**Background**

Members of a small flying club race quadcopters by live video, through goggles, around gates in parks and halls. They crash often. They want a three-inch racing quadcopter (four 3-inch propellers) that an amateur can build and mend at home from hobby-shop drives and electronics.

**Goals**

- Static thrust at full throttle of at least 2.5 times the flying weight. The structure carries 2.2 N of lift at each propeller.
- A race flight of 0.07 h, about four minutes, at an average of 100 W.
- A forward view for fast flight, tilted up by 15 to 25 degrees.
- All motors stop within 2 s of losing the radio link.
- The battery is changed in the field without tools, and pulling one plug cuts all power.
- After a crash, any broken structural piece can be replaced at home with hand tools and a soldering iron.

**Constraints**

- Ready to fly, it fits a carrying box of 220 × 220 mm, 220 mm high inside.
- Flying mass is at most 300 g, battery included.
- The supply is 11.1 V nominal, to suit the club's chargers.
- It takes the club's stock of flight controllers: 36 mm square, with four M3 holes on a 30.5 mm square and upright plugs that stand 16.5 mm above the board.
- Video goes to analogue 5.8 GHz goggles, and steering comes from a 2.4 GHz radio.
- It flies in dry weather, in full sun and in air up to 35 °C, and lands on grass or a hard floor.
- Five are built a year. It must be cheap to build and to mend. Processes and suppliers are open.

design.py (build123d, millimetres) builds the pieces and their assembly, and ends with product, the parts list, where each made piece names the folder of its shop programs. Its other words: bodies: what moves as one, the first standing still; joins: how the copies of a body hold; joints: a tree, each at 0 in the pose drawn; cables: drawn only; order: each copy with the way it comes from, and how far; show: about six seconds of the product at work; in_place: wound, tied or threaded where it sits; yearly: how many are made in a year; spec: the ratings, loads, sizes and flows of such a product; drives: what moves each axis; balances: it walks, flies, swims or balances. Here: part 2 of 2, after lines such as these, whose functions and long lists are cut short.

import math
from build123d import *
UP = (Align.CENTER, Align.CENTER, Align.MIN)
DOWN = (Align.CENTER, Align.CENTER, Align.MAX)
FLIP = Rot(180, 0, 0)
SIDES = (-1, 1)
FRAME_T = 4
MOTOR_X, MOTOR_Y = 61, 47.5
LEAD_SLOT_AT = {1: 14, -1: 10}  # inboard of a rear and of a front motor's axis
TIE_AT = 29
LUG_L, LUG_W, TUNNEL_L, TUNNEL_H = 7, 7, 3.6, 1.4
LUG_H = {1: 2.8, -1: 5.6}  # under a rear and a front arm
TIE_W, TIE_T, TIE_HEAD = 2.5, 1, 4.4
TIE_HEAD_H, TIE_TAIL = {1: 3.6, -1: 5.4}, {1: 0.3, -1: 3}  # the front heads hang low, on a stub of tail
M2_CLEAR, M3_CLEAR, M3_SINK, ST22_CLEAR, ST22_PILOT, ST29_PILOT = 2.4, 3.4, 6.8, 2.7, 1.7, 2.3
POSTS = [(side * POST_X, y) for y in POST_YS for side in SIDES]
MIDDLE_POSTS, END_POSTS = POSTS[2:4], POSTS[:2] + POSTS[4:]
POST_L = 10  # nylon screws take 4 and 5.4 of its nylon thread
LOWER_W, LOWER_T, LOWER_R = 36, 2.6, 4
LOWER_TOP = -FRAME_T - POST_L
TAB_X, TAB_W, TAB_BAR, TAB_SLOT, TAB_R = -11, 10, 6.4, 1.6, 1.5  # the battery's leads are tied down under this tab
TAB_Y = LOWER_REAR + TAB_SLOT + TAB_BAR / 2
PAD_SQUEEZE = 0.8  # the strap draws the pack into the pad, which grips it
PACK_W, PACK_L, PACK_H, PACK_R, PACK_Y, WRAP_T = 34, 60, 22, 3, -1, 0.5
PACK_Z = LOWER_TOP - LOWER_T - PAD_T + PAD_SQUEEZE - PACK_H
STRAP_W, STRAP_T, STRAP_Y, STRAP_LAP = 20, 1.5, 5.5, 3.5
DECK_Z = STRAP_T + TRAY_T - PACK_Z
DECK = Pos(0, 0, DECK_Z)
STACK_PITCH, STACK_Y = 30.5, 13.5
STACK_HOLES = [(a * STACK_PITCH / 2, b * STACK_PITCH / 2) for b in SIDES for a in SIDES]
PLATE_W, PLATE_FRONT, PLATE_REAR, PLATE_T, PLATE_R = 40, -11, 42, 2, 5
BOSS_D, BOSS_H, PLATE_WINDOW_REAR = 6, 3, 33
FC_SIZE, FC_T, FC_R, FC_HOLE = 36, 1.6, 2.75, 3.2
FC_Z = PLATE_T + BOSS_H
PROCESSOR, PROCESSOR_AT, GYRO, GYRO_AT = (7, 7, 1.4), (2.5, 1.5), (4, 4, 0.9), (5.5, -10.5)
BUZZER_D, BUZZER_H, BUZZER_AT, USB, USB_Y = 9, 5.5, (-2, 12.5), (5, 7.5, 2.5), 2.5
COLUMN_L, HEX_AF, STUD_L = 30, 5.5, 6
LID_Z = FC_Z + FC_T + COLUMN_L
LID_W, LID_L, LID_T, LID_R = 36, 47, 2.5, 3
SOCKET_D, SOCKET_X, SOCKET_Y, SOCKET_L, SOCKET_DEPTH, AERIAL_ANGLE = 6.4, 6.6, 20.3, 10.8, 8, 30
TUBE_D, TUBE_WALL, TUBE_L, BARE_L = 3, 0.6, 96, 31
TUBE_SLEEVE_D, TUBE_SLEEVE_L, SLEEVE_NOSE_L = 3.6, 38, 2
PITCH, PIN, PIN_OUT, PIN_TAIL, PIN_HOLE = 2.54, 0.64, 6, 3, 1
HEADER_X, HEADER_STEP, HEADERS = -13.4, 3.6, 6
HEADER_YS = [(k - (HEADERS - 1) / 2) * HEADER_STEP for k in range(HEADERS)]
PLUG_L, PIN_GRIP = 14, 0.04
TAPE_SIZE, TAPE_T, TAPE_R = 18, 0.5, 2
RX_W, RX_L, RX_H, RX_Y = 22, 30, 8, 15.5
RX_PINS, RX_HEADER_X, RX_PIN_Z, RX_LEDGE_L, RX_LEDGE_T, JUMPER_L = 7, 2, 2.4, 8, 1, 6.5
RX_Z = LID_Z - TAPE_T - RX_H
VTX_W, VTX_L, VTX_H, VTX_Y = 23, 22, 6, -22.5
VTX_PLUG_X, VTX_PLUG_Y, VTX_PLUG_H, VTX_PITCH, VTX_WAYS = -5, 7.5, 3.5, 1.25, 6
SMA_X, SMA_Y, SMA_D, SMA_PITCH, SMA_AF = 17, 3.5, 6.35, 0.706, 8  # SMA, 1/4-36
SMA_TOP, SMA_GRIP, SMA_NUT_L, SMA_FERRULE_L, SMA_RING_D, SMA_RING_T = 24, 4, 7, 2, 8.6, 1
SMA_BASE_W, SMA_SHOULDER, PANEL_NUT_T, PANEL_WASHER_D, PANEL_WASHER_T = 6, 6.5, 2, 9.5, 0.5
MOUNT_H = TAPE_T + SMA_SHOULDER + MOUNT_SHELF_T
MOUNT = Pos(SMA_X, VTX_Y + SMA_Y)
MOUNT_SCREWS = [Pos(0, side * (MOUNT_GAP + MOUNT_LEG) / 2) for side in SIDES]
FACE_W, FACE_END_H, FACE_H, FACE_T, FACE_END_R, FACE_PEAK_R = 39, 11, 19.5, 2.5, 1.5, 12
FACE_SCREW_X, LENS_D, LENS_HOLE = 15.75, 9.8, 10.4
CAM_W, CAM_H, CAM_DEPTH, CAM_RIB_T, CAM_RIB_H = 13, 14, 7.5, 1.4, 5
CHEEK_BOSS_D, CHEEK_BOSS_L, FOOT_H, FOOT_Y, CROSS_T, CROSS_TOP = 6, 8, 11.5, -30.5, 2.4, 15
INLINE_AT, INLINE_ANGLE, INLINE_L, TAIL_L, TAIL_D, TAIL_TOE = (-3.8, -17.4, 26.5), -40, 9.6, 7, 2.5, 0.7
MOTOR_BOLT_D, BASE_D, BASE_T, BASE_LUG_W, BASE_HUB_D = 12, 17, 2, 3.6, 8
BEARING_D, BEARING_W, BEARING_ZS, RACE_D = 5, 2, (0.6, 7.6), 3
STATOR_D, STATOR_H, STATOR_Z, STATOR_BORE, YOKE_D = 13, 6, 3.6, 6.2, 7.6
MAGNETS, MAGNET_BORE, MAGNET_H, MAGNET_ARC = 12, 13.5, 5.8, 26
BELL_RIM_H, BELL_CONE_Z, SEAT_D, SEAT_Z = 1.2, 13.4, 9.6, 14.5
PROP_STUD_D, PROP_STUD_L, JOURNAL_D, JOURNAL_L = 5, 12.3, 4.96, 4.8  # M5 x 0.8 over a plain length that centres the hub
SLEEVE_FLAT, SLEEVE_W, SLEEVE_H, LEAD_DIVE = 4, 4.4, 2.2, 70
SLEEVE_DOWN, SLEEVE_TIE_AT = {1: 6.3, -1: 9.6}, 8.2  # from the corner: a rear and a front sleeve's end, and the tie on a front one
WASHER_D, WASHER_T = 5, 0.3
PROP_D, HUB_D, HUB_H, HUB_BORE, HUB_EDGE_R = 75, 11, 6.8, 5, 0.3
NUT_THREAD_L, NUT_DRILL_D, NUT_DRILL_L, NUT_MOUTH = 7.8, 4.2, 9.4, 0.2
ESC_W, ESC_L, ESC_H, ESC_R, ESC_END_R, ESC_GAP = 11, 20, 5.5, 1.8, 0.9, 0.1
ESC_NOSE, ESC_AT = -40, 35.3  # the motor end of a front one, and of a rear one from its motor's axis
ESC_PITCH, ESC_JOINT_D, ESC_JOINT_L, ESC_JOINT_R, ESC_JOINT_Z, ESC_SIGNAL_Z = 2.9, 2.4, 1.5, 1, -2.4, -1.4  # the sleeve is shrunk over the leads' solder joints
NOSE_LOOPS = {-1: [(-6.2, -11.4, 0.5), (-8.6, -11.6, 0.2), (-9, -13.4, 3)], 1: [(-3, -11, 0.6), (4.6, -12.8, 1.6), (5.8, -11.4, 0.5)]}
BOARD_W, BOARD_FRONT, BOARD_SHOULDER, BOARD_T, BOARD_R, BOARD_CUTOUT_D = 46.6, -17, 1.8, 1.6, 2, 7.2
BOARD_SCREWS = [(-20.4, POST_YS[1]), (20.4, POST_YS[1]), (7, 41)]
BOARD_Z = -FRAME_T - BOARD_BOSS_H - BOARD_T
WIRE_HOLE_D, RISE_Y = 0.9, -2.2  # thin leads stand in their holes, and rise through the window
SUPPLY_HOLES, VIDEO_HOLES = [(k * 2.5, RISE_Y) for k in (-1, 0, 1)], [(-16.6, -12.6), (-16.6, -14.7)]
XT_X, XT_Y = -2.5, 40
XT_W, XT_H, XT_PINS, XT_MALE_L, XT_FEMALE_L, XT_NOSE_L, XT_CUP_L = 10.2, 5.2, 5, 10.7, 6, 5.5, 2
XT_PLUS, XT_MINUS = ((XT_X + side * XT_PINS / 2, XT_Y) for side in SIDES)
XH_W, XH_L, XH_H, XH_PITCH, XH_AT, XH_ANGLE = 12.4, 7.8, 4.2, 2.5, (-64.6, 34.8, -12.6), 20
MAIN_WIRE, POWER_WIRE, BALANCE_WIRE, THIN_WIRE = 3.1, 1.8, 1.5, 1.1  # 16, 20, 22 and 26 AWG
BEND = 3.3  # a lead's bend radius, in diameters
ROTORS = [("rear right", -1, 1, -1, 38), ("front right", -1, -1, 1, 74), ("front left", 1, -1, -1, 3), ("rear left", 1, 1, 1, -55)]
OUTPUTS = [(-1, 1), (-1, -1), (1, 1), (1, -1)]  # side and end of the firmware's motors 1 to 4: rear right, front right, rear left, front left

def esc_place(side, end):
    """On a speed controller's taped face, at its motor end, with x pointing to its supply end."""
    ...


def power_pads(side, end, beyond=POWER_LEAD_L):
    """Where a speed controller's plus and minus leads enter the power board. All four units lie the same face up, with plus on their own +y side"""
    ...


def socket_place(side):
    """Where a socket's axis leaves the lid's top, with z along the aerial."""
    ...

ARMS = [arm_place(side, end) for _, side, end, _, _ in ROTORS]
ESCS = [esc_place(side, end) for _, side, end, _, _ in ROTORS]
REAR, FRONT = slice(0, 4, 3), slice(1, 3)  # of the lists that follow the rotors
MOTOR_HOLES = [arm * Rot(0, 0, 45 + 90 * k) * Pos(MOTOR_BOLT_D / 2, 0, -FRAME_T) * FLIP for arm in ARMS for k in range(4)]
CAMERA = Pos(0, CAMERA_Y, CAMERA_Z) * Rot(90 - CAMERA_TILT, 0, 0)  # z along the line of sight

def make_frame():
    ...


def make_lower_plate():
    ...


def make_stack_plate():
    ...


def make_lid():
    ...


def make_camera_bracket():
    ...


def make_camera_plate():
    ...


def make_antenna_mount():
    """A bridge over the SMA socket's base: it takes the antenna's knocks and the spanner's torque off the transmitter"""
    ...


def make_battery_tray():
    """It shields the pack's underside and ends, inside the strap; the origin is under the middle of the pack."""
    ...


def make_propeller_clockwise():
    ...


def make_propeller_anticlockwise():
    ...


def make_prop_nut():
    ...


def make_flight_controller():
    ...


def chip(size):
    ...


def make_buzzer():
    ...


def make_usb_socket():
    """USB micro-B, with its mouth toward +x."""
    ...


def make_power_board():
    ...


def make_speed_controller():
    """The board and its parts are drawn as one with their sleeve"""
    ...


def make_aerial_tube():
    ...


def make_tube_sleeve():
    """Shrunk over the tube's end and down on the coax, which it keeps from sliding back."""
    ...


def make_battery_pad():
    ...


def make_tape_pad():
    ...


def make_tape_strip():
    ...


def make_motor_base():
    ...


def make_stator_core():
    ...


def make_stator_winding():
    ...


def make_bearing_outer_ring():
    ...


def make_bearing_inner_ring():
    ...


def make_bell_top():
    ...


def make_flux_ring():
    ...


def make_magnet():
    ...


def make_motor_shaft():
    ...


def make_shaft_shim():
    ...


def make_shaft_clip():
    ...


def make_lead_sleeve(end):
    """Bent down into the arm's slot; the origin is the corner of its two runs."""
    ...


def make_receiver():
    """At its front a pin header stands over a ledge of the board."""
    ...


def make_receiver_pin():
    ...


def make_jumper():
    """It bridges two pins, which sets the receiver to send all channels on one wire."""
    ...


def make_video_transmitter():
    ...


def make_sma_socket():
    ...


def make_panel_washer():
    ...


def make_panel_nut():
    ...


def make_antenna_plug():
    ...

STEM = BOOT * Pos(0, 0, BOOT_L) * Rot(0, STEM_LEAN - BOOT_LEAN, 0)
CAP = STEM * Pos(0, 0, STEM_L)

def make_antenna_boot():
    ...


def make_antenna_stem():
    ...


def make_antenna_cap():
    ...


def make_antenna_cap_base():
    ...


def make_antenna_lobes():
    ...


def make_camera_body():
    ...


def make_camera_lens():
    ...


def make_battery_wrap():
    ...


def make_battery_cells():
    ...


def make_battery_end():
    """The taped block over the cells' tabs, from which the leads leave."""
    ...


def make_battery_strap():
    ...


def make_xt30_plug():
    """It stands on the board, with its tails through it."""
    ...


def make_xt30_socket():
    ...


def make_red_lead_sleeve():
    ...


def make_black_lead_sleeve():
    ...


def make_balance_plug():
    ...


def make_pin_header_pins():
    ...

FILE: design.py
def make_pin_header_bar():
    with BuildPart() as bar:
        Box(PITCH, 3 * PITCH, PITCH, align=UP)
        with GridLocations(PITCH, PITCH, 2, 2):  # where the strip snaps
            Box(PITCH / 4, PITCH / 4, PITCH, rotation=(0, 0, 45), align=UP, mode=Mode.SUBTRACT)
        with GridLocations(0, PITCH, 1, 3):
            Box(PIN, PIN, PITCH, align=UP, mode=Mode.SUBTRACT)
    return bar.part


def make_servo_plug():
    with BuildPart() as plug:
        Box(3 * PITCH, PITCH, PLUG_L, align=UP)
        chamfer(plug.edges().filter_by(Axis.Z).group_by(Axis.Y)[-1], 0.5)
        with GridLocations(PITCH, 0, 3, 1):
            Box(PIN, PIN - PIN_GRIP, PIN_OUT + 0.5, align=UP, mode=Mode.SUBTRACT)
            with Locations((0, 0, PLUG_L)):
                Box(1.7, 1.7, 1, align=DOWN, mode=Mode.SUBTRACT)
            with Locations((0, -PITCH / 2, PIN_OUT + 2)):
                Box(1.4, 0.8, 3, mode=Mode.SUBTRACT)  # windows for the contacts' lances
    return plug.part


def inline_tail(k, end):
    """One of the inline connector's sleeved tails, from its contact outward."""
    y = (k - 1.5) * PITCH
    return [(end * INLINE_L / 2, y, 0), (end * (INLINE_L / 2 + TAIL_L), y * TAIL_TOE, 0)]


def make_inline_connector():
    with BuildPart() as connector:
        Box(INLINE_L, 4 * PITCH, PITCH + 0.3)
        with Locations(*[(0, k * PITCH, side * (PITCH + 0.3) / 2) for k in (-1, 0, 1) for side in SIDES]):
            Box(INLINE_L, 0.5, 0.5, rotation=(45, 0, 0), mode=Mode.SUBTRACT)
        for d, mode in ((TAIL_D - 0.1, Mode.ADD), (THIN_WIRE + 0.2, Mode.SUBTRACT)):
            for tail in (inline_tail(k, end) for k in range(4) for end in SIDES):
                loft([Face(Wire.make_circle(d / 2, Plane(point, z_dir=(1, 0, 0)))) for point in tail], ruled=True, mode=mode)
    return connector.part


# Fasteners

def pan_screw(d, length, head_d, head_h, tip):
    with BuildPart() as screw:
        with BuildSketch(Plane.XZ):
            with BuildLine():
                Polyline((0.28 * head_d, head_h), (0, head_h), (0, -length), (tip[0], -length), (d / 2, tip[1] - length), (d / 2, 0), (head_d / 2, 0), (head_d / 2, 0.42 * head_h))
                RadiusArc((head_d / 2, 0.42 * head_h), (0.28 * head_d, head_h), -0.36 * head_d)
            make_face()
        revolve(axis=Axis.Z)
        with Locations((0, 0, head_h)):
            with PolarLocations(0, 2, 0, 180):
                Box(0.5 * head_d, 0.12 * head_d, 0.55 * head_h, align=DOWN, mode=Mode.SUBTRACT)
    return screw.part


def make_m3_screw(length):
    return pan_screw(3, length, 5.6, 2.4, (1.15, 0.35))


def make_st29_screw(length):
    return pan_screw(2.9, length, 5.5, 2.4, (0.3, 2.3))


def make_st22_screw(length):
    return pan_screw(2.2, length, 4.2, 1.8, (0.2, 1.8))


def make_motor_screw():
    """The washer is rolled on with the thread, and is drawn as part of the screw"""
    with BuildPart() as screw:
        Cylinder(1.9, WASHER_T + 2, align=UP)
        Cylinder(1, 6 - WASHER_T, align=DOWN)
        chamfer(screw.edges().group_by(Axis.Z)[0] + screw.edges().group_by(Axis.Z)[-1], 0.2)
        Cylinder(WASHER_D / 2, WASHER_T, align=UP)
        with BuildSketch(Plane.XY.offset(WASHER_T + 2)):
            RegularPolygon(0.75, 6, major_radius=False)
        extrude(amount=-1.1, mode=Mode.SUBTRACT)
    return screw.part


def make_sunk_screw(length):
    with BuildPart() as screw:
        Cone(1.5, 3.36, 1.86, align=DOWN)
        Cylinder(1.5, length, align=DOWN)
        chamfer(screw.edges().group_by(Axis.Z)[0], 0.3)
        with BuildSketch():
            RegularPolygon(1, 6, major_radius=False)
        extrude(amount=-1.2, mode=Mode.SUBTRACT)
    return screw.part


def standoff(length, stud=0):
    """M3 hexagon with flats across x: tapped through, or tapped below with a stud on top."""
    with BuildPart() as part:
        Cylinder(0.59 * HEX_AF, length, align=UP)
        chamfer(part.edges().filter_by(GeomType.CIRCLE), 0.4)
        with BuildSketch():
            RegularPolygon(HEX_AF / 2, 6, major_radius=False, rotation=30)
        extrude(amount=length, mode=Mode.INTERSECT)
        Cylinder(1.5, STUD_L + 0.6 if stud else length, align=UP, mode=Mode.SUBTRACT)
        if stud:
            with Locations((0, 0, length)):
                Cylinder(1.5, stud, align=UP)
            chamfer(part.edges().group_by(Axis.Z)[-1], 0.3)
    return part.part


def cable_tie(width, height, corner, head_z, head_h, tail):
    """Drawn closed about x round a bundle of that width and height, with its head on the +y side and its cut tail pointing down."""
    with BuildPart() as tie:
        with BuildSketch(Plane.YZ):
            RectangleRounded(width + 2 * TIE_T, height + 2 * TIE_T, corner + TIE_T)
            RectangleRounded(width, height, corner, mode=Mode.SUBTRACT)
        extrude(amount=TIE_W / 2, both=True)
        with Locations((0, (width + TIE_T + TIE_HEAD) / 2, head_z)):
            Box(TIE_HEAD, TIE_HEAD, head_h)
            fillet(tie.edges(Select.LAST).filter_by(Axis.Z).group_by(Axis.Y)[-1], 0.6)
            with Locations((0, TIE_T / 2, head_h / 2)):
                Box(TIE_W, 2 * TIE_T, TIE_T, align=DOWN, mode=Mode.SUBTRACT)  # the pawl's window
            with Locations((0, TIE_T / 2, -head_h / 2)):
                Box(TIE_W, TIE_T, tail, align=DOWN)
    return tie.part


def arm_tie_height(end):
    return LUG_H[end] - TUNNEL_H + THIN_WIRE + 0.1


def make_arm_tie(end):
    """Through an arm's bridge and round the motor's leads, with its head close under the arm."""
    height = arm_tie_height(end)
    return cable_tie(LUG_W, height, 0.05, (height - TIE_HEAD_H[end]) / 2 + TUNNEL_H - 0.2, TIE_HEAD_H[end], TIE_TAIL[end])


def make_sleeve_tie():
    """Round a front motor's lead sleeve, under the arm: it can't pass the slot, so the leads can't be drawn up against the bell."""
    return cable_tie(SLEEVE_W, SLEEVE_H, SLEEVE_H / 2 - 0.05, 0, TIE_HEAD_H[1], TIE_TAIL[-1] / 2)


def make_battery_lead_tie():
    """Round the lower plate's tab and both main leads"""
    return cable_tie(TAB_BAR, LOWER_T + MAIN_WIRE + 0.1, 0.05, 0, TIE_HEAD_H[1], TIE_TAIL[-1])


# Places, from the deck

SUNK = (M3_SINK - 2.24 * 3) / 2  # an ISO 10642 head below its countersink's rim
FC = Pos(0, STACK_Y, FC_Z)
LID = Pos(0, STACK_Y, LID_Z)
RX = Pos(0, RX_Y, RX_Z)
RX_PIN_PLACES = [RX * Pos(RX_HEADER_X + (k - (RX_PINS - 1) / 2) * PITCH, -RX_L / 2 - PITCH, RX_PIN_Z) * Rot(90, 0, 0) for k in range(RX_PINS)]
RX_PLUG, JUMPER = RX_PIN_PLACES[-2], RX_PIN_PLACES[0] * Pos(PITCH / 2, 0)
VTX = Pos(0, VTX_Y, TAPE_T)
ANTENNA = VTX * Pos(SMA_X, SMA_Y, SMA_TOP - SMA_GRIP)
INLINE = Pos(*INLINE_AT) * Rot(0, 0, INLINE_ANGLE)
BOARD, BOARD_TOP = Pos(0, 0, BOARD_Z), BOARD_Z + BOARD_T
PACK = Pos(0, PACK_Y, PACK_Z)
XT = Pos(XT_X, XT_Y, BOARD_TOP)
XT_TOP, PACK_REAR = BOARD_TOP + XT_MALE_L + XT_FEMALE_L, PACK_Y + PACK_L / 2
XH = Pos(*XH_AT) * Rot(0, 0, XH_ANGLE)
HEADER_PLACES = [FC * Pos(HEADER_X, y, FC_T) for y in HEADER_YS]
AERIALS = [LID * socket_place(side) * Pos(0, 0, SOCKET_L - SOCKET_DEPTH) for side in SIDES]
SPINNERS = [Pos(side * MOTOR_X, end * MOTOR_Y) * Rot(0, 0, angle) for _, side, end, _, angle in ROTORS]
TIES = [arm * Pos(TIE_AT, 0, -FRAME_T - TUNNEL_H - arm_tie_height(end) / 2) * Rot(0, 0, 90 + 90 * end) for arm, (_, _, end, _, _) in zip(ARMS, ROTORS)]
DIVES = [arm * Pos(LEAD_SLOT_AT[end] - 1, 0, SLEEVE_H / 2) for arm, (_, _, end, _, _) in zip(ARMS, ROTORS)]  # where a motor's leads turn down into the arm
SLEEVE_TIES = [dive * Rot(0, LEAD_DIVE, 0) * Pos(SLEEVE_TIE_AT, 0) for dive in DIVES[FRONT]]
LEAD_TIE, TIED_Z = Pos(TAB_X, TAB_Y, LOWER_TOP - (LOWER_T + MAIN_WIRE + 0.1) / 2), LOWER_TOP - LOWER_T - MAIN_WIRE / 2 - 0.05
RED_Y, BLACK_Y = (TAB_Y + way * (TAB_BAR - MAIN_WIRE - 0.1) / 2 for way in (1, -1))
# The main leads leave the plug upward, pass the rear right propeller's disc at 10 mm or more, and are tied down under the tail
RED_LEAD = [(*XT_PLUS, XT_TOP), (*XT_PLUS, 33), (-11.5, 57, 17), (-20, 85.5, -1.5), (-38.5, 50, -24), (-18.5, RED_Y, TIED_Z), (6, RED_Y, TIED_Z), (6, PACK_REAR, -24)]
BLACK_LEAD = [(*XT_MINUS, XT_TOP), (*XT_MINUS, 23), (-3.5, 56, 19.5), (-6.5, 69, 3), (-27.5, 93.5, -15.5), (-35.5, 55, -3.5), (-27, BLACK_Y, TIED_Z), (2, BLACK_Y, TIED_Z), (2, PACK_REAR, -24)]


# Wiring

def at(place, x=0, y=0, z=0):
    return (place * Pos(x, y, z)).position


def wire(d, colour, *corners):
    """A lead along straight runs, its corners rounded to the bend radius, or as far as the runs allow."""
    points = [Vector(p) + Vector(0, 0, DECK_Z) for p in corners]
    runs = [b - a for a, b in zip(points, points[1:])]
    ways = [run.normalized() for run in runs]
    wants = [0, *(math.tan(math.radians(a.get_angle(b)) / 2) for a, b in zip(ways, ways[1:])), 0]
    radii = [run.length / max(wants[k] + wants[k + 1], 1e-6) for k, run in enumerate(runs)]
    through = [(points[0], ways[0])]
    for k in range(1, len(runs)):
        cut = wants[k] * min(BEND * d, radii[k - 1], radii[k])
        through += [(points[k] - ways[k - 1] * cut, ways[k - 1]), (points[k] + ways[k] * cut, ways[k])]
    through.append((points[-1], ways[-1]))
    kept = [p for p, q in zip(through, through[1:]) if (q[0] - p[0]).length > 0.2] + through[-1:]
    return {"d": d, "finish": f"{colour} plastic", "through": [["frame", [round(v, 2) for v in p], [round(v, 3) for v in way]] for p, way in kept]}


def plug_pin(header, pin, above=0):
    """The wire entry of a plug on the flight controller; pin 0 is ground, 1 is 5 V, 2 the signal."""
    return at(HEADER_PLACES[header], (pin - 1) * PITCH, 0, PITCH + PLUG_L - 1 + above)


def vtx_pin(way, above=0):
    return at(VTX, VTX_PLUG_X + (way - (VTX_WAYS - 1) / 2) * VTX_PITCH, VTX_PLUG_Y, VTX_H + VTX_PLUG_H + above)


def riser(x, y, z):
    """Up through the windows, forward under the flight controller, and up in front of it as far as z."""
    under, ahead = PLATE_T + BOSS_H / 2, STACK_Y - FC_SIZE / 2 - 4.7
    return [(x, y, under), (x, ahead, under), (x, ahead, z)]


def phase_leads():
    """Through the arm and along it under the tie: straight into a rear speed controller, or under a front one and in a loop round its nose."""
    leads = []
    for (_, side, end, _, _), arm, dive, esc in zip(ROTORS, ARMS, DIVES, ESCS):
        under = -FRAME_T - LUG_H[end] - THIN_WIRE / 2
        drop = under - SLEEVE_H / 2
        for k in (-1, 0, 1):
            lane = k * side
            joint = at(esc, -ESC_JOINT_R, lane * end * ESC_PITCH, ESC_JOINT_Z)
            if end > 0:
                way = [at(arm, TIE_AT - LUG_L / 2, lane * ESC_PITCH, under), at(arm, TIE_AT + LUG_L / 2, lane * ESC_PITCH, under), joint]
            else:
                x, z, reach = NOSE_LOOPS[side][k + 1]
                entry, nose = at(arm, TIE_AT + 14, 1.4 * lane * THIN_WIRE, z), joint.Y - reach
                way = [at(arm, TIE_AT + 5, lane * THIN_WIRE, under), entry, (x, entry.Y, z), (x, nose, z), joint]
            leads.append(wire(THIN_WIRE, "black", at(arm, BASE_HUB_D / 2 + 0.6, lane * THIN_WIRE, SLEEVE_H / 2), at(dive, 0, lane * THIN_WIRE),
                              at(dive, -drop / math.tan(math.radians(LEAD_DIVE)), lane * THIN_WIRE, drop), *way))
    return leads


def power_leads():
    """From each speed controller straight to its pads; the stripped ends, which are bent down through the holes, are left out"""
    z = BOARD_TOP + POWER_WIRE / 2
    return [wire(POWER_WIRE, colour, (*start, z), (*pad, z)) for side, end in OUTPUTS
            for colour, start, pad in zip(("red", "black"), power_pads(side, end, 0), power_pads(side, end))]


def signal_leads():
    """Motor n of the firmware is header Mn."""
    leads = []
    for n, (side, end) in enumerate(OUTPUTS, 1):
        start, foot = (at(esc_place(side, end), ESC_L + run, 0, ESC_SIGNAL_Z) for run in (0, 17 if end > 0 else RISE_Y - ESC_NOSE - ESC_L))
        over, x = plug_pin(n + 1, 2, 5), foot.X + 1.5
        leads.append(wire(THIN_WIRE, "white" if n % 2 else "yellow", start, foot, *riser(foot.X, foot.Y, 15), (x, over.Y, 15), (x, over.Y, over.Z), over, plug_pin(n + 1, 2)))
    return leads


def controller_leads():
    """Supply and receiver leads leave their plugs side by side, slanting toward the nose."""
    def aside(over, x):
        return Vector(x, over.Y - (x - over.X) * math.tan(math.radians(25)), over.Z)

    leads = []
    for pin, ((x, y), colour) in enumerate(zip(SUPPLY_HOLES, ("black", "red", "red"))):
        over = plug_pin(0, pin, 5)
        leads.append(wire(THIN_WIRE, colour, (x, y, BOARD_TOP - 0.3), *riser(x, y, 19), aside(over, x), over, plug_pin(0, pin)))
    for pin, colour in enumerate(("brown", "red", "yellow")):
        a, over, x = at(RX_PLUG, (pin - 1) * PITCH, 0, PLUG_L - 1), plug_pin(1, pin, 5), 8.6 + 1.3 * pin
        y, z = a.Y - 1 - BEND * THIN_WIRE, a.Z - 6.6
        leads.append(wire(THIN_WIRE, colour, a, (a.X, y, a.Z), (x, y, z), (x, -10, z), aside(over, x), over, plug_pin(1, pin)))
    return leads


def video_leads():
    def out_of_tail(k, end, beyond):
        contact, tip = (at(INLINE, *point) for point in inline_tail(k, end))
        return contact, tip + (tip - contact).normalized() * beyond

    leads = []
    for k, colour in enumerate(("red", "black", "yellow", "white")):
        contact, corner = out_of_tail(k, -1, 3.6)
        leads.append(wire(THIN_WIRE, colour, vtx_pin(k + 2), vtx_pin(k + 2, 4), corner - Vector(0, 0, 9), corner, contact))
        leads.append(wire(THIN_WIRE, colour, *out_of_tail(k, 1, 4.9 + 0.4 * k), at(CAMERA, 0.9 + 1.6 * k, 2, -CAM_DEPTH)))
    for k, ((x, y), colour) in enumerate(zip(VIDEO_HOLES, ("red", "black"))):
        leads.append(wire(THIN_WIRE, colour, (x, y, BOARD_TOP - 0.3), (x, y, 15 - k), vtx_pin(1 - k, 5 - k), vtx_pin(1 - k)))
    return leads


def battery_leads():
    leads = [wire(MAIN_WIRE, "red", *RED_LEAD), wire(MAIN_WIRE, "black", *BLACK_LEAD)]
    for k, colour in enumerate(("black", "yellow", "blue", "red")):
        y = (k - 1.5) * XH_PITCH
        leads.append(wire(BALANCE_WIRE, colour, at(XH, 0, y), at(XH, 9, y), (-38, 41 + 1.6 * k, -20), (-12 + 1.6 * k, 37 + 1.6 * k, -23), (-12 + 1.6 * k, PACK_REAR, -23)))
    return leads


def aerial_leads():
    return [wire(THIN_WIRE, "light grey", (low.X, RX_Y + RX_L / 2, low.Z), low, at(aerial, z=TUBE_L + SLEEVE_NOSE_L + BARE_L)) for aerial in AERIALS for low in [at(aerial, z=-10.2)]]


if __name__ == "__main__":
    base, core, winding, outer_ring, inner_ring = make_motor_base(), make_stator_core(), make_stator_winding(), make_bearing_outer_ring(), make_bearing_inner_ring()
    bell, flux_ring, magnet, shaft, shim, clip = make_bell_top(), make_flux_ring(), make_magnet(), make_motor_shaft(), make_shaft_shim(), make_shaft_clip()
    clockwise, anticlockwise, nut = make_propeller_clockwise(), make_propeller_anticlockwise(), make_prop_nut()
    rear_sleeve, front_sleeve, rear_tie, front_tie, sleeve_tie = make_lead_sleeve(1), make_lead_sleeve(-1), make_arm_tie(1), make_arm_tie(-1), make_sleeve_tie()
    motor_screw, tape_pad, tape_strip, controller, receiver_pin = make_motor_screw(), make_tape_pad(), make_tape_strip(), make_speed_controller(), make_receiver_pin()
    header_bar, header_pins, servo_plug, aerial_tube, tube_sleeve = make_pin_header_bar(), make_pin_header_pins(), make_servo_plug(), make_aerial_tube(), make_tube_sleeve()
    post, column, lid_nut = standoff(POST_L), standoff(COLUMN_L, STUD_L), standoff(2.4)
    short_screw, plate_screw, stack_screw, belly_screw = make_m3_screw(8), make_m3_screw(10), make_sunk_screw(12), make_sunk_screw(8)
    face_screw, foot_screw, board_screw, mount_screw = make_st29_screw(9.5), make_st29_screw(13), make_st22_screw(6.5), make_st22_screw(9.5)
    assembly = Compound(children=[
        DECK * make_frame(),  # Frame-1
        DECK * Pos(0, 0, LOWER_TOP - LOWER_T) * make_lower_plate(),  # Lower plate-1
        DECK * make_stack_plate(),  # Stack plate-1
        DECK * LID * make_lid(),  # Lid-1
        DECK * make_camera_bracket(),  # Camera bracket-1
        DECK * CAMERA * make_camera_plate(),  # Camera plate-1
        *[DECK * arm * base for arm in ARMS],  # Motor base
        *[DECK * arm * core for arm in ARMS],  # Motor stator
        *[DECK * arm * winding for arm in ARMS],  # Motor winding
        *[DECK * dive * rear_sleeve for dive in DIVES[REAR]],  # Motor lead sleeve
        *[DECK * dive * front_sleeve for dive in DIVES[FRONT]],  # Front motor lead sleeve
        *[DECK * arm * Pos(0, 0, z) * outer_ring for arm in ARMS for z in BEARING_ZS],  # Bearing outer ring
        *[DECK * spin * Pos(0, 0, z) * inner_ring for spin in SPINNERS for z in BEARING_ZS],  # Bearing inner ring
        *[DECK * spin * bell for spin in SPINNERS[0::2]],  # Left-hand motor bell
        *[DECK * spin * bell for spin in SPINNERS[1::2]],  # Right-hand motor bell
        *[DECK * spin * flux_ring for spin in SPINNERS],  # Rotor flux ring
        *[DECK * spin * Rot(0, 0, k * 360 / MAGNETS) * magnet for spin in SPINNERS for k in range(MAGNETS)],  # Rotor magnet
        *[DECK * spin * shaft for spin in SPINNERS],  # Motor shaft
        *[DECK * spin * shim for spin in SPINNERS],  # Shaft shim
        *[DECK * spin * clip for spin in SPINNERS],  # Shaft clip
        *[DECK * spin * Pos(0, 0, SEAT_Z) * clockwise for spin in SPINNERS[0::2]],  # Propeller clockwise
        *[DECK * spin * Pos(0, 0, SEAT_Z) * anticlockwise for spin in SPINNERS[1::2]],  # Propeller anticlockwise
        *[DECK * spin * Pos(0, 0, SEAT_Z + HUB_H) * Rot(0, 0, 15) * nut for spin in SPINNERS[0::2]],  # Black prop nut
        *[DECK * spin * Pos(0, 0, SEAT_Z + HUB_H) * nut for spin in SPINNERS[1::2]],  # Silver prop nut
        *[DECK * hole * motor_screw for hole in MOTOR_HOLES],  # Motor screw with nylon patch
        *[DECK * place * rear_tie for place in TIES[REAR]],  # Cable tie
        *[DECK * place * front_tie for place in TIES[FRONT]],  # Front cable tie
        *[DECK * place * sleeve_tie for place in SLEEVE_TIES],  # Sleeve cable tie
        DECK * LEAD_TIE * make_battery_lead_tie(),  # Battery lead tie-1
        *[DECK * esc * controller for esc in ESCS],  # Speed controller
        *[DECK * esc * Pos(ESC_L / 2, 0) * tape_strip for esc in ESCS],  # Tape strip
        DECK * BOARD * make_power_board(),  # Power board-1
        *[DECK * BOARD * Pos(x, y) * FLIP * board_screw for x, y in BOARD_SCREWS],  # Board screw
        *[DECK * place * tape_pad for place in (Pos(0, VTX_Y), RX * Pos(0, 0, RX_H))],  # Tape pad
        *[DECK * Pos(x, y, LOWER_TOP) * post for x, y in POSTS],  # Lower standoff
        *[DECK * Pos(x, y) * short_screw for x, y in POSTS[:2]],  # Nose screw
        *[DECK * Pos(x, y, PLATE_T) * plate_screw for x, y in POSTS[2:]],  # Stack plate screw
        *[DECK * Pos(x, y, LOWER_TOP - LOWER_T) * FLIP * short_screw for x, y in END_POSTS],  # Lower plate screw
        *[DECK * Pos(x, y, LOWER_TOP - LOWER_T + SUNK) * FLIP * belly_screw for x, y in MIDDLE_POSTS],  # Belly screw
        DECK * FC * make_flight_controller(),  # Flight controller-1
        DECK * FC * Pos(*PROCESSOR_AT, FC_T) * chip(PROCESSOR),  # Processor-1
        DECK * FC * Pos(*GYRO_AT, FC_T) * chip(GYRO),  # Gyro-1
        DECK * FC * Pos(*BUZZER_AT, FC_T) * make_buzzer(),  # Buzzer-1
        DECK * FC * Pos(FC_SIZE / 2, USB_Y, FC_T) * make_usb_socket(),  # USB socket-1
        *[DECK * place * Rot(0, 0, 90) * header_bar for place in HEADER_PLACES],  # Pin header bar
        *[DECK * place * Rot(0, 0, 90) * header_pins for place in HEADER_PLACES],  # Pin header pins
        *[DECK * place * servo_plug for place in [*(p * Pos(0, 0, PITCH) for p in HEADER_PLACES), RX_PLUG]],  # Servo plug
        *[DECK * Pos(x, STACK_Y + y, SUNK) * FLIP * stack_screw for x, y in STACK_HOLES],  # Stack screw
        *[DECK * FC * Pos(x, y, FC_T) * column for x, y in STACK_HOLES],  # Stack column
        *[DECK * LID * Pos(x, y, LID_T) * lid_nut for x, y in STACK_HOLES],  # Lid nut
        DECK * RX * make_receiver(),  # Receiver-1
        *[DECK * place * receiver_pin for place in RX_PIN_PLACES],  # Receiver pin
        DECK * JUMPER * make_jumper(),  # Receiver jumper-1
        *[DECK * aerial * aerial_tube for aerial in AERIALS],  # Aerial tube
        *[DECK * aerial * Pos(0, 0, TUBE_L - TUBE_SLEEVE_L) * tube_sleeve for aerial in AERIALS],  # Tube sleeve
        *[DECK * Pos(side * FACE_SCREW_X, FOOT_Y, -FRAME_T) * FLIP * foot_screw for side in SIDES],  # Bracket screw
        *[DECK * CAMERA * Pos(side * FACE_SCREW_X, 0, FACE_T) * Rot(0, 0, 30) * face_screw for side in SIDES],  # Camera plate screw
        DECK * CAMERA * make_camera_body(),  # Camera-1
        DECK * CAMERA * make_camera_lens(),  # Camera lens-1
        DECK * INLINE * make_inline_connector(),  # Inline connector-1
        DECK * VTX * make_video_transmitter(),  # Video transmitter-1
        DECK * VTX * make_sma_socket(),  # SMA socket-1
        DECK * MOUNT * make_antenna_mount(),  # Antenna mount-1
        DECK * MOUNT * Pos(0, 0, MOUNT_H) * make_panel_washer(),  # Socket washer-1
        DECK * MOUNT * Pos(0, 0, MOUNT_H + PANEL_WASHER_T) * make_panel_nut(),  # Socket nut-1
        *[DECK * MOUNT * screw * Pos(0, 0, -FRAME_T) * FLIP * mount_screw for screw in MOUNT_SCREWS],  # Mount screw
        DECK * ANTENNA * make_antenna_plug(),  # Antenna plug-1
        DECK * ANTENNA * make_antenna_boot(),  # Antenna boot-1
        DECK * ANTENNA * STEM * make_antenna_stem(),  # Antenna stem-1
        DECK * ANTENNA * CAP * make_antenna_cap_base(),  # Antenna cap base-1
        DECK * ANTENNA * CAP * make_antenna_cap(),  # Antenna cap-1
        DECK * ANTENNA * CAP * make_antenna_lobes(),  # Antenna lobes-1
        DECK * PACK * Pos(0, 0, PACK_H - PAD_SQUEEZE) * make_battery_pad(),  # Battery pad-1
        DECK * PACK * make_battery_wrap(),  # Battery-1
        DECK * PACK * make_battery_cells(),  # Battery cells-1
        DECK * PACK * make_battery_end(),  # Battery end-1
        DECK * PACK * make_battery_tray(),  # Battery tray-1
        DECK * Pos(0, STRAP_Y) * make_battery_strap(),  # Battery strap-1
        DECK * XT * make_xt30_plug(),  # XT30 plug-1
        DECK * XT * Pos(0, 0, XT_MALE_L) * make_xt30_socket(),  # XT30 socket-1
        DECK * make_red_lead_sleeve(),  # Red lead sleeve-1
        DECK * make_black_lead_sleeve(),  # Black lead sleeve-1
        DECK * XH * make_balance_plug(),  # Balance plug-1
    ])


def copies(name, first, last=None):
    return [f"{name}-{k}" for k in range(first, (last or first) + 1)]

def thread(male, d, pitch, start, end, x=0, y=0, **more):
    return {"male": male, "d": d, "pitch": pitch, "from": [x, y, start], "to": [x, y, end], **more}


def bought(name, material, finish, grams, **more):
    return {"bought": name, "material": material, "finish": finish, "grams": grams, **more}


def printed(folder):
    """ASA stays stiff to 90 C, beside the motors and the speed controller and in the sun."""
    return {"folder": folder, "material": "ASA", "finish": "#2b2b2b plastic"}


def stator_parts(n):
    sleeve = ("Motor lead sleeve-1", "Front motor lead sleeve-1", "Front motor lead sleeve-2", "Motor lead sleeve-2")[n - 1]
    return [f"{name}-{n}" for name in ("Motor base", "Motor stator", "Motor winding")] + [sleeve] + copies("Bearing outer ring", 2 * n - 1, 2 * n)


def motor_bell(n):
    return f"{'Left' if n % 2 else 'Right'}-hand motor bell-{(n + 1) // 2}"


def rotor_parts(n):
    return ([motor_bell(n)] + [f"{name}-{n}" for name in ("Rotor flux ring", "Motor shaft", "Shaft shim", "Shaft clip")]
            + copies("Bearing inner ring", 2 * n - 1, 2 * n) + copies("Rotor magnet", MAGNETS * (n - 1) + 1, MAGNETS * n))


def prop_and_nut(n):
    return [f"{name}-{(n + 1) // 2}" for name in (("Propeller clockwise", "Black prop nut") if n % 2 else ("Propeller anticlockwise", "Silver prop nut"))]


def put(names, way=(0, 0, 1), travel=20):
    return {"put": [names] if isinstance(names, str) else names, "from": [round(v, 4) for v in way], "travel": travel}


MOTOR = "brushless outrunner motor 1306, 3100 KV, 11.1 V 8 A, M5 stud, sensorless"
BATTERY = "lithium polymer battery 3S 11.1 V 0.85 Ah 45C, XT30 and JST XH leads"
VIDEO_ANTENNA = "5.8 GHz circularly polarised mushroom antenna, SMA"
TRANSMITTER = "5.8 GHz video transmitter 25 to 200 mW, 7 to 24 V 2.5 W, 5 V camera output, SMA"
FPV_CAMERA = "analogue FPV camera 700 TVL, 5 V 0.5 W, 2.8 mm lens"
XT30 = "XT30 connector pair, upright board plug and lead socket, 15 A, 30 A peak"
FLIGHT_CONTROLLER = "flight controller board 36 x 36 mm, 32-bit, with gyro, accelerometer, buzzer and USB, 5 V 0.5 W"
FC_PARTS = ["Processor-1", "Gyro-1", "Buzzer-1", "USB socket-1"]
RECEIVER = "2.4 GHz diversity radio receiver, 5 V 0.3 W, PPM output, failsafe"
CABLE_TIE = "cable tie 2.5 x 100, nylon, 80 N"
PIN_HEADER = "pin header 1x3, 2.54 mm pitch, straight"
BELOW, SIGHT = (0, 0, -1), Plane(CAMERA).z_dir
JOINTS = [f"{name} rotor" for name, *_ in ROTORS]
BOLT_XY = MOTOR_BOLT_D / 2 / math.sqrt(2)

product = {
    "name": "Mini FPV racing quadcopter",
    "yearly": 5,
    "pieces": {
        "Frame": printed("frame"),
        "Lower plate": printed("lower_plate"),
        "Stack plate": printed("stack_plate"),
        "Lid": printed("lid"),
        "Camera bracket": printed("camera_bracket"),
        "Camera plate": printed("camera_plate"),
        "Antenna mount": printed("antenna_mount"),
        "Battery tray": printed("battery_tray"),
        "Propeller clockwise": bought("propeller 3 x 2.5 in, two-blade bullnose, 5 mm bore, clockwise, balanced", "PA6-GF30", "#1fe05a plastic", 2),
        "Propeller anticlockwise": bought("propeller 3 x 2.5 in, two-blade bullnose, 5 mm bore, anticlockwise, balanced", "PA6-GF30", "#1fe05a plastic", 2),
        # Black nuts have a left-hand thread and sit on the clockwise motors, so that drag tightens all four.
        "Black prop nut": bought("domed propeller nut M5, left-hand, as sold with the motor", "aluminium 6061-T6", "black anodised", 1.1, threads=[thread(False, PROP_STUD_D, 0.8, 0, NUT_THREAD_L, left=True)]),
        "Silver prop nut": bought("domed propeller nut M5, right-hand, as sold with the motor", "aluminium 6061-T6", "aluminium", 1.1, threads=[thread(False, PROP_STUD_D, 0.8, 0, NUT_THREAD_L)]),
        "Flight controller": bought(FLIGHT_CONTROLLER, "FR4", "#1c3f8f plastic", 4.2),
        "Processor": bought(FLIGHT_CONTROLLER, "epoxy on tinned copper", "black plastic", 0.15),
        "Gyro": bought(FLIGHT_CONTROLLER, "epoxy on tinned copper", "black plastic", 0.04),
        "Buzzer": bought(FLIGHT_CONTROLLER, "pbt and iron", "black plastic", 0.7),
        "USB socket": bought(FLIGHT_CONTROLLER, "stainless steel", "steel", 0.25),
        "Speed controller": bought("brushless speed controller 12 A, 2 to 4 cells, sensorless, no 5 V output, in heat-shrink sleeve", "circuit board in sleeve", "#262628 plastic", 2.2),
        "Power board": {"folder": "power_board", "material": "FR4", "finish": "black plastic"},
        "Aerial tube": {"folder": "aerial_tube", "material": "PA6", "finish": "black plastic"},
        "Battery pad": {"folder": "battery_pad", "material": "foam", "finish": "black foam"},
        "Tape pad": {"folder": "tape_pad", "material": "foam", "finish": "black foam"},
        "Tape strip": {"folder": "tape_strip", "material": "foam", "finish": "black foam"},
        "Motor base": bought(MOTOR, "aluminium 7075", "black anodised", 1, threads=[thread(False, 2, 0.4, 0, BASE_T, a * BOLT_XY, b * BOLT_XY) for a in SIDES for b in SIDES]),
        "Motor stator": bought(MOTOR, "electrical steel", "dark grey paint", 2.6),
        "Motor winding": bought(MOTOR, "copper", "copper", 1.5),
        "Motor lead sleeve": bought(MOTOR, "polyolefin", "black plastic", 0.04),
        "Front motor lead sleeve": bought(MOTOR, "polyolefin", "black plastic", 0.06),
        "Bearing outer ring": bought(MOTOR, "bearing steel", "steel", 0.14),
        "Bearing inner ring": bought(MOTOR, "bearing steel", "steel", 0.05),
        "Left-hand motor bell": bought(MOTOR, "aluminium 7075", "black anodised", 1.5, threads=[thread(True, PROP_STUD_D, 0.8, SEAT_Z + JOURNAL_L, SEAT_Z + PROP_STUD_L, left=True)]),
        "Right-hand motor bell": bought(MOTOR, "aluminium 7075", "black anodised", 1.5, threads=[thread(True, PROP_STUD_D, 0.8, SEAT_Z + JOURNAL_L, SEAT_Z + PROP_STUD_L)]),
        "Rotor flux ring": bought(MOTOR, "mild steel", "blackened steel", 2.5),
        "Rotor magnet": bought(MOTOR, "neodymium", "nickel", 0.19),
        "Motor shaft": bought(MOTOR, "hardened steel", "steel", 0.43),
        "Shaft shim": bought(MOTOR, "brass", "brass", 0.007),
        "Shaft clip": bought(MOTOR, "spring steel", "blackened steel", 0.03),
        "Motor screw with nylon patch": bought("socket cap sems screw M2 x 6 with captive washer and nylon patch", "steel 8.8", "blackened steel", 0.31, threads=[thread(True, 2, 0.4, 0, WASHER_T - 6)]),
        "Board screw": {"bought": "TAPPING 2.2x6.5"},
        "Mount screw": {"bought": "TAPPING 2.2x9.5"},
        "Bracket screw": {"bought": "TAPPING 2.9x13"},
        "Camera plate screw": {"bought": "TAPPING 2.9x9.5", "finish": "zinc steel"},
        "Nose screw": bought("ISO7045 M3x8", "PA6", "white plastic", 0.12),
        "Stack plate screw": bought("ISO7045 M3x10", "PA6", "white plastic", 0.14),
        "Lower plate screw": bought("ISO7045 M3x8", "PA6", "white plastic", 0.12),
        "Stack screw": bought("ISO10642 M3x12", "PA6", "black plastic", 0.12),
        "Belly screw": bought("ISO10642 M3x8", "PA6", "black plastic", 0.09),
        "Lid nut": bought("ISO4032 M3", "PA6", "black plastic", 0.05),
        "Lower standoff": bought("nylon hexagon standoff M3 x 10, female-female", "PA6", "black plastic", 0.22, threads=[thread(False, 3, 0.5, 0, POST_L)]),
        "Stack column": bought("nylon hexagon standoff M3 x 30 + 6, male-female", "PA6", "black plastic", 0.9,
                               threads=[thread(False, 3, 0.5, 0, STUD_L + 0.6), thread(True, 3, 0.5, COLUMN_L, COLUMN_L + STUD_L)]),
        "Cable tie": bought(CABLE_TIE, "pa66", "black plastic", 0.15, flexible=True),
        "Front cable tie": bought(CABLE_TIE, "pa66", "black plastic", 0.2, flexible=True),
        "Sleeve cable tie": bought(CABLE_TIE, "pa66", "black plastic", 0.11, flexible=True),
        "Battery lead tie": bought("releasable cable tie 2.5 x 100, nylon, 80 N", "pa66", "black plastic", 0.17, flexible=True),
        "Red lead sleeve": bought("adhesive-lined heat-shrink sleeve 6.4 mm, 80 long, red", "polyolefin", "#f0606c plastic", 0.45, flexible=True),
        "Black lead sleeve": bought("adhesive-lined heat-shrink sleeve 6.4 mm, 72 long, black", "polyolefin", "#303030 plastic", 0.4, flexible=True),
        "Tube sleeve": bought("adhesive-lined heat-shrink sleeve 4.8 mm, 40 long", "polyolefin", "black plastic", 0.12, flexible=True),
        "Pin header bar": bought(PIN_HEADER, "pa6 or pbt, glass-filled", "black plastic", 0.059),
        "Pin header pins": bought(PIN_HEADER, "brass, gold flash", "gold", 0.121),
        "Servo plug": bought("servo plug, 3 crimp contacts, 2.54 mm pitch, 3 A", "pbt and brass", "black plastic", 0.35),
        "Inline connector": bought("4-way inline plug and socket, 2.54 mm pitch, with shrink-sleeved tails", "pbt and brass", "#3a3a3a plastic", 0.9),
        "Receiver": bought(RECEIVER, "circuit board in sleeve", "black plastic", 4.4),
        "Receiver pin": bought(RECEIVER, "brass, gold flash", "gold", 0.02),
        "Receiver jumper": bought("jumper, 2 ways, 2.54 mm pitch", "pbt and brass", "black plastic", 0.1),
        "Camera": bought(FPV_CAMERA, "circuit board and ABS", "black plastic", 3),
        "Camera lens": bought(FPV_CAMERA, "glass", "clear", 0.05),
        "Video transmitter": bought(TRANSMITTER, "circuit board in sleeve", "white plastic", 4.5),
        "SMA socket": bought(TRANSMITTER, "brass", "gold", 4.2, threads=[thread(True, SMA_D, SMA_PITCH, SMA_SHOULDER + 1, SMA_TOP, SMA_X, SMA_Y)]),
        "Socket washer": bought("toothed lock washer for an SMA bulkhead socket, 1/4 inch", "phosphor bronze", "gold", 0.15),
        "Socket nut": bought("panel nut for an SMA bulkhead socket, 1/4-36, 8 across flats", "brass", "gold", 0.4, threads=[thread(False, SMA_D, SMA_PITCH, 0, PANEL_NUT_T)]),
        "Antenna plug": bought(VIDEO_ANTENNA, "brass", "gold", 2.6, threads=[thread(False, SMA_D, SMA_PITCH, 0, SMA_GRIP)]),
        "Antenna boot": bought(VIDEO_ANTENNA, "coax in polyolefin", "#303030 plastic", 1.5),
        "Antenna stem": bought(VIDEO_ANTENNA, "semi-rigid coax", "#f0203c plastic", 2.6),
        "Antenna cap base": bought(VIDEO_ANTENNA, "ABS", "black plastic", 1.2),
        "Antenna cap": bought(VIDEO_ANTENNA, "ABS", "black plastic", 2.1),
        "Antenna lobes": bought(VIDEO_ANTENNA, "copper", "copper", 0.9),
        "Battery": bought(BATTERY, "PVC", "white plastic", 4),
        "Battery cells": bought(BATTERY, "lithium polymer", "aluminium", 63),
        "Battery end": bought(BATTERY, "foam and tape", "white plastic", 2),
        "Balance plug": bought("JST XH 4-way plug, 2.5 mm pitch", "pa66", "white plastic", 0.4),
        "Battery strap": bought("hook-and-loop strap 20 x 200", "fabric", "#3f7fb5 fabric", 2),
        "XT30 plug": bought(XT30, "pa66 and brass", "yellow plastic", 0.8),
        "XT30 socket": bought(XT30, "pa66 and brass", "yellow plastic", 0.8),
    },
    "bodies": {"frame": ["Frame-1"], **{joint: rotor_parts(n) + prop_and_nut(n) for n, joint in enumerate(JOINTS, 1)}},
    "joins": [
        # Pads are self-adhesive; sleeves are shrunk on hot and hold by that as much as by their lining of glue
        ["Tape pad-1", "Frame-1", "glue"], ["Tape pad-1", "Video transmitter-1", "glue"],
        ["Tape pad-2", "Lid-1", "glue"], ["Tape pad-2", "Receiver-1", "glue"],
        *[[f"Tape strip-{n}", other, "glue"] for n in range(1, 5) for other in ("Frame-1", f"Speed controller-{n}")],
        ["Red lead sleeve-1", "XT30 socket-1", "glue"], ["Black lead sleeve-1", "XT30 socket-1", "glue"],
        ["Camera lens-1", "Camera-1", "glue"],  # as sold, the glass sits in a threaded barrel that is locked once focused
        ["Battery end-1", "Battery cells-1", "glue"],  # as sold, it is taped over the cells' tabs
        ["Camera-1", "Camera plate-1", "glue"], ["Battery pad-1", "Lower plate-1", "glue"],
        ["XT30 plug-1", "Power board-1", "solder"],
        *[[part, "Flight controller-1", "solder"] for part in FC_PARTS],  # as sold
        *[[f"Pin header pins-{n}", "Flight controller-1", "solder"] for n in range(1, HEADERS + 1)],
        # The servo plugs hold by their sprung contacts, about 1 N a pin, and pull off by hand
        *[[f"Servo plug-{n}", f"Pin header pins-{n}", "press"] for n in range(1, HEADERS + 1)],
        *[[f"Servo plug-{HEADERS + 1}", pin, "press"] for pin in copies("Receiver pin", RX_PINS - 2, RX_PINS)],
        *[["Receiver jumper-1", pin, "press"] for pin in copies("Receiver pin", 1, 2)],
        *[[f"Aerial tube-{n}", "Lid-1", "glue"] for n in (1, 2)],
        *[[f"Tube sleeve-{n}", f"Aerial tube-{n}", "glue"] for n in (1, 2)],
        *[[f"{name}-{n}", "Frame-1", "tie"] for name in ("Cable tie", "Front cable tie") for n in (1, 2)],
        *[[f"Sleeve cable tie-{n}", f"Front motor lead sleeve-{n}", "tie"] for n in (1, 2)],
        ["Battery lead tie-1", "Lower plate-1", "tie"],
        ["Battery strap-1", "Lower plate-1", "tie"], ["Battery strap-1", "Battery-1", "tie"], ["Battery strap-1", "Battery tray-1", "tie"],  # closed by hook and loop, and opened for each change of pack
    ],
    "joints": [{"name": joint, "type": "hinge", "on": "frame", "moves": joint, "at": [side * MOTOR_X, end * MOTOR_Y, DECK_Z + STATOR_Z + STATOR_H / 2], "axis": [0, 0, sense]}
               for joint, (_, side, end, sense, _) in zip(JOINTS, ROTORS)],
    # 3100 rpm/V gives 3.1 mN m an ampere, and the winding has 0.4 ohm. A full pack, 12.6 V behind 0.05 ohm, sags to 11.3 V at full throttle:
    # a rotor then takes 6.4 A and gives 2.1 N at 27,000 rpm, 28,000 in fast flight, so thrust is 3.2 times the weight. Full throttle is for seconds.
    # In a hover it turns 15,200 rpm with 2 A in the winding and 1 A from the pack, and the motor loses 1.7 W into its propeller's wash.
    "drives": [{"joint": joint, "by": [f"Motor stator-{n}", motor_bell(n)], "rated": 0.015, "peak": 0.022, "speed": 168000, "brake": False} for n, joint in enumerate(JOINTS, 1)],
    "balances": True,  # it flies; on the ground it sits on its battery's strap
    # Battery rail: 10.5 to 12.6 V, 9 A on average and 26 A at full throttle, from the pack through the XT30 pair (the hard stop) into the power board's two planes.
    #   As on all such craft, the pack has no fuse or cut-off, which would drop it out of the air, and it is charged off the craft.
    #   The flight controller reads its volts through the power board's 1:11 divider and sounds its buzzer below 3.5 V a cell.
    # Each motor: three 26 AWG phase leads from its own 12 A speed controller, which reads the rotor's angle from the idle phase and brakes electrically.
    #   Two 20 AWG leads feed each controller from plated holes in the power board, and one signal lead reaches it from its header M1 to M4.
    #   M1 is rear right, M2 front right, M3 rear left and M4 front left; each motor's sense of turning is set in its controller, through the flight controller's USB.
    # 5 V rail: 2 A step-down converter on the power board; 0.3 A to the flight controller (header PWR), and on to the receiver (header RX).
    #   All six headers have one pin-out: ground, the common 5 V rail, signal. On PWR the signal is the divider's, 1.2 V behind 10k, so swapped plugs do no harm.
    # Video rail: battery volts through the power board's 0.5 A resetting fuse, choke and reservoir capacitor, 0.25 A, to the transmitter, which gives the camera 5 V through the inline connector.
    # Gyro and accelerometer sit on the flight controller's 3.3 V rail. The radio's arming switch, or a second without signal, stops all four motors.
    "cables": phase_leads() + power_leads() + signal_leads() + controller_leads() + video_leads() + battery_leads() + aerial_leads(),
    "order": [
        {"put": ["Frame-1"]},
        *[step for n in range(1, 5) for step in (put(stator_parts(n) + rotor_parts(n)), put(copies("Motor screw with nylon patch", 4 * n - 3, 4 * n), BELOW, 10))],
        put(copies("Lower standoff", 1, 2), BELOW),
        put(copies("Nose screw", 1, 2)),
        put("Tape pad-1"),
        {"group": "transmitter", "steps": [{"put": ["Video transmitter-1", "SMA socket-1"]}, put("Antenna mount-1", travel=30), put("Socket washer-1"), put("Socket nut-1")]},
        put("@transmitter"),
        put(copies("Mount screw", 1, 2), BELOW),
        put("Camera bracket-1"),
        put(copies("Bracket screw", 1, 2), BELOW),
        put(copies("Tape strip", 1, 4), BELOW),
        put(copies("Speed controller", 1, 2), BELOW),  # their leads, the motors' and the thin ones are soldered before the controllers and the board go in
        put(copies("Speed controller", 3, 4), BELOW),
        {"group": "power board", "steps": [{"put": ["Power board-1"]}, put("XT30 plug-1")]},
        put("@power board", BELOW),
        put(copies("Board screw", 1, len(BOARD_SCREWS)), BELOW),
        {"put": [f"{name}-{n}" for name in ("Cable tie", "Front cable tie", "Sleeve cable tie") for n in (1, 2)], "in_place": "tied"},
        {"group": "flight controller", "steps": [{"put": ["Flight controller-1", *FC_PARTS]},
                                                 *[put([f"Pin header bar-{n}", f"Pin header pins-{n}"]) for n in range(1, HEADERS + 1)]]},
        {"group": "stack", "steps": [{"put": ["Stack plate-1"]}, put("@flight controller"), put(copies("Stack column", 1, 4)), put(copies("Stack screw", 1, 4), BELOW)]},
        put("@stack", travel=40),
        put(copies("Lower standoff", 3, 6), BELOW),
        put(copies("Stack plate screw", 1, 4), travel=45),
        put(copies("Servo plug", 1, HEADERS), travel=30),
        put("Lower plate-1", BELOW),
        put(copies("Lower plate screw", 1, 4) + copies("Belly screw", 1, 2), BELOW),
        put("Battery pad-1", BELOW),
        {"group": "camera", "steps": [{"put": ["Camera plate-1"]}, put(["Camera-1", "Camera lens-1"], -SIGHT)]},
        put("@camera", SIGHT),
        put(copies("Camera plate screw", 1, 2), SIGHT),
        put("Inline connector-1"),  # its two halves come on the camera's and the transmitter's leads, and part by hand
        {"group": "lid", "steps": [{"put": ["Lid-1"]}, put("Tape pad-2", BELOW), put(["Receiver-1", *copies("Receiver pin", 1, RX_PINS)], BELOW),
                                   put([f"Servo plug-{HEADERS + 1}", "Receiver jumper-1"], (0, -1, 0)),
                                   *[put(f"{name}-{n}", Plane(aerial).z_dir, 45) for name in ("Aerial tube", "Tube sleeve") for n, aerial in enumerate(AERIALS, 1)]]},
        put("@lid"),
        put(copies("Lid nut", 1, 4), travel=6),
        put([f"Antenna {part}-1" for part in ("plug", "boot", "stem", "cap base", "cap", "lobes")]),
        put(["Battery-1", "Battery cells-1", "Battery end-1"], BELOW),
        put("Battery tray-1", BELOW, 25),
        {"put": ["Battery strap-1"], "in_place": "tied"},
        put("Balance plug-1", BELOW),  # it and the XT30 socket come on the pack's leads; for flight it is tucked under the strap
        put([prop_and_nut(n)[0] for n in range(1, 5)]),
        put([prop_and_nut(n)[1] for n in range(1, 5)]),
        {"group": "battery plug", "steps": [{"put": ["XT30 socket-1"]}, put(["Red lead sleeve-1", "Black lead sleeve-1"], travel=5)]},
        put("@battery plug", travel=8),  # it holds by its split pins and is pulled after each flight
        {"put": ["Battery lead tie-1"], "in_place": "tied"},
    ],
    "show": [
        *[{"move": {joint: 360}, "seconds": 0.4} for joint in JOINTS],
        {"move": {joint: 2520 for joint in JOINTS}, "seconds": 1.6, "steady": True},
        {"move": dict(zip(JOINTS, (5400, 4320, 4320, 5400))), "seconds": 1.4, "steady": True},
        {"move": dict(zip(JOINTS, (7920, 6120, 6840, 7200))), "seconds": 1.4, "steady": True},
    ],
    "spec": {"grams": 270, "volts": 11.1, "watts": 100, "run_hours": 0.07, "rpm": 28000,
             "loads": [{"on": prop_and_nut(n)[0], "newtons": 2.2, "way": [0, 0, 1], "at": [side * MOTOR_X, end * MOTOR_Y, DECK_Z + SEAT_Z + HUB_H / 2]} for n, (_, side, end, _, _) in enumerate(ROTORS, 1)]},
}
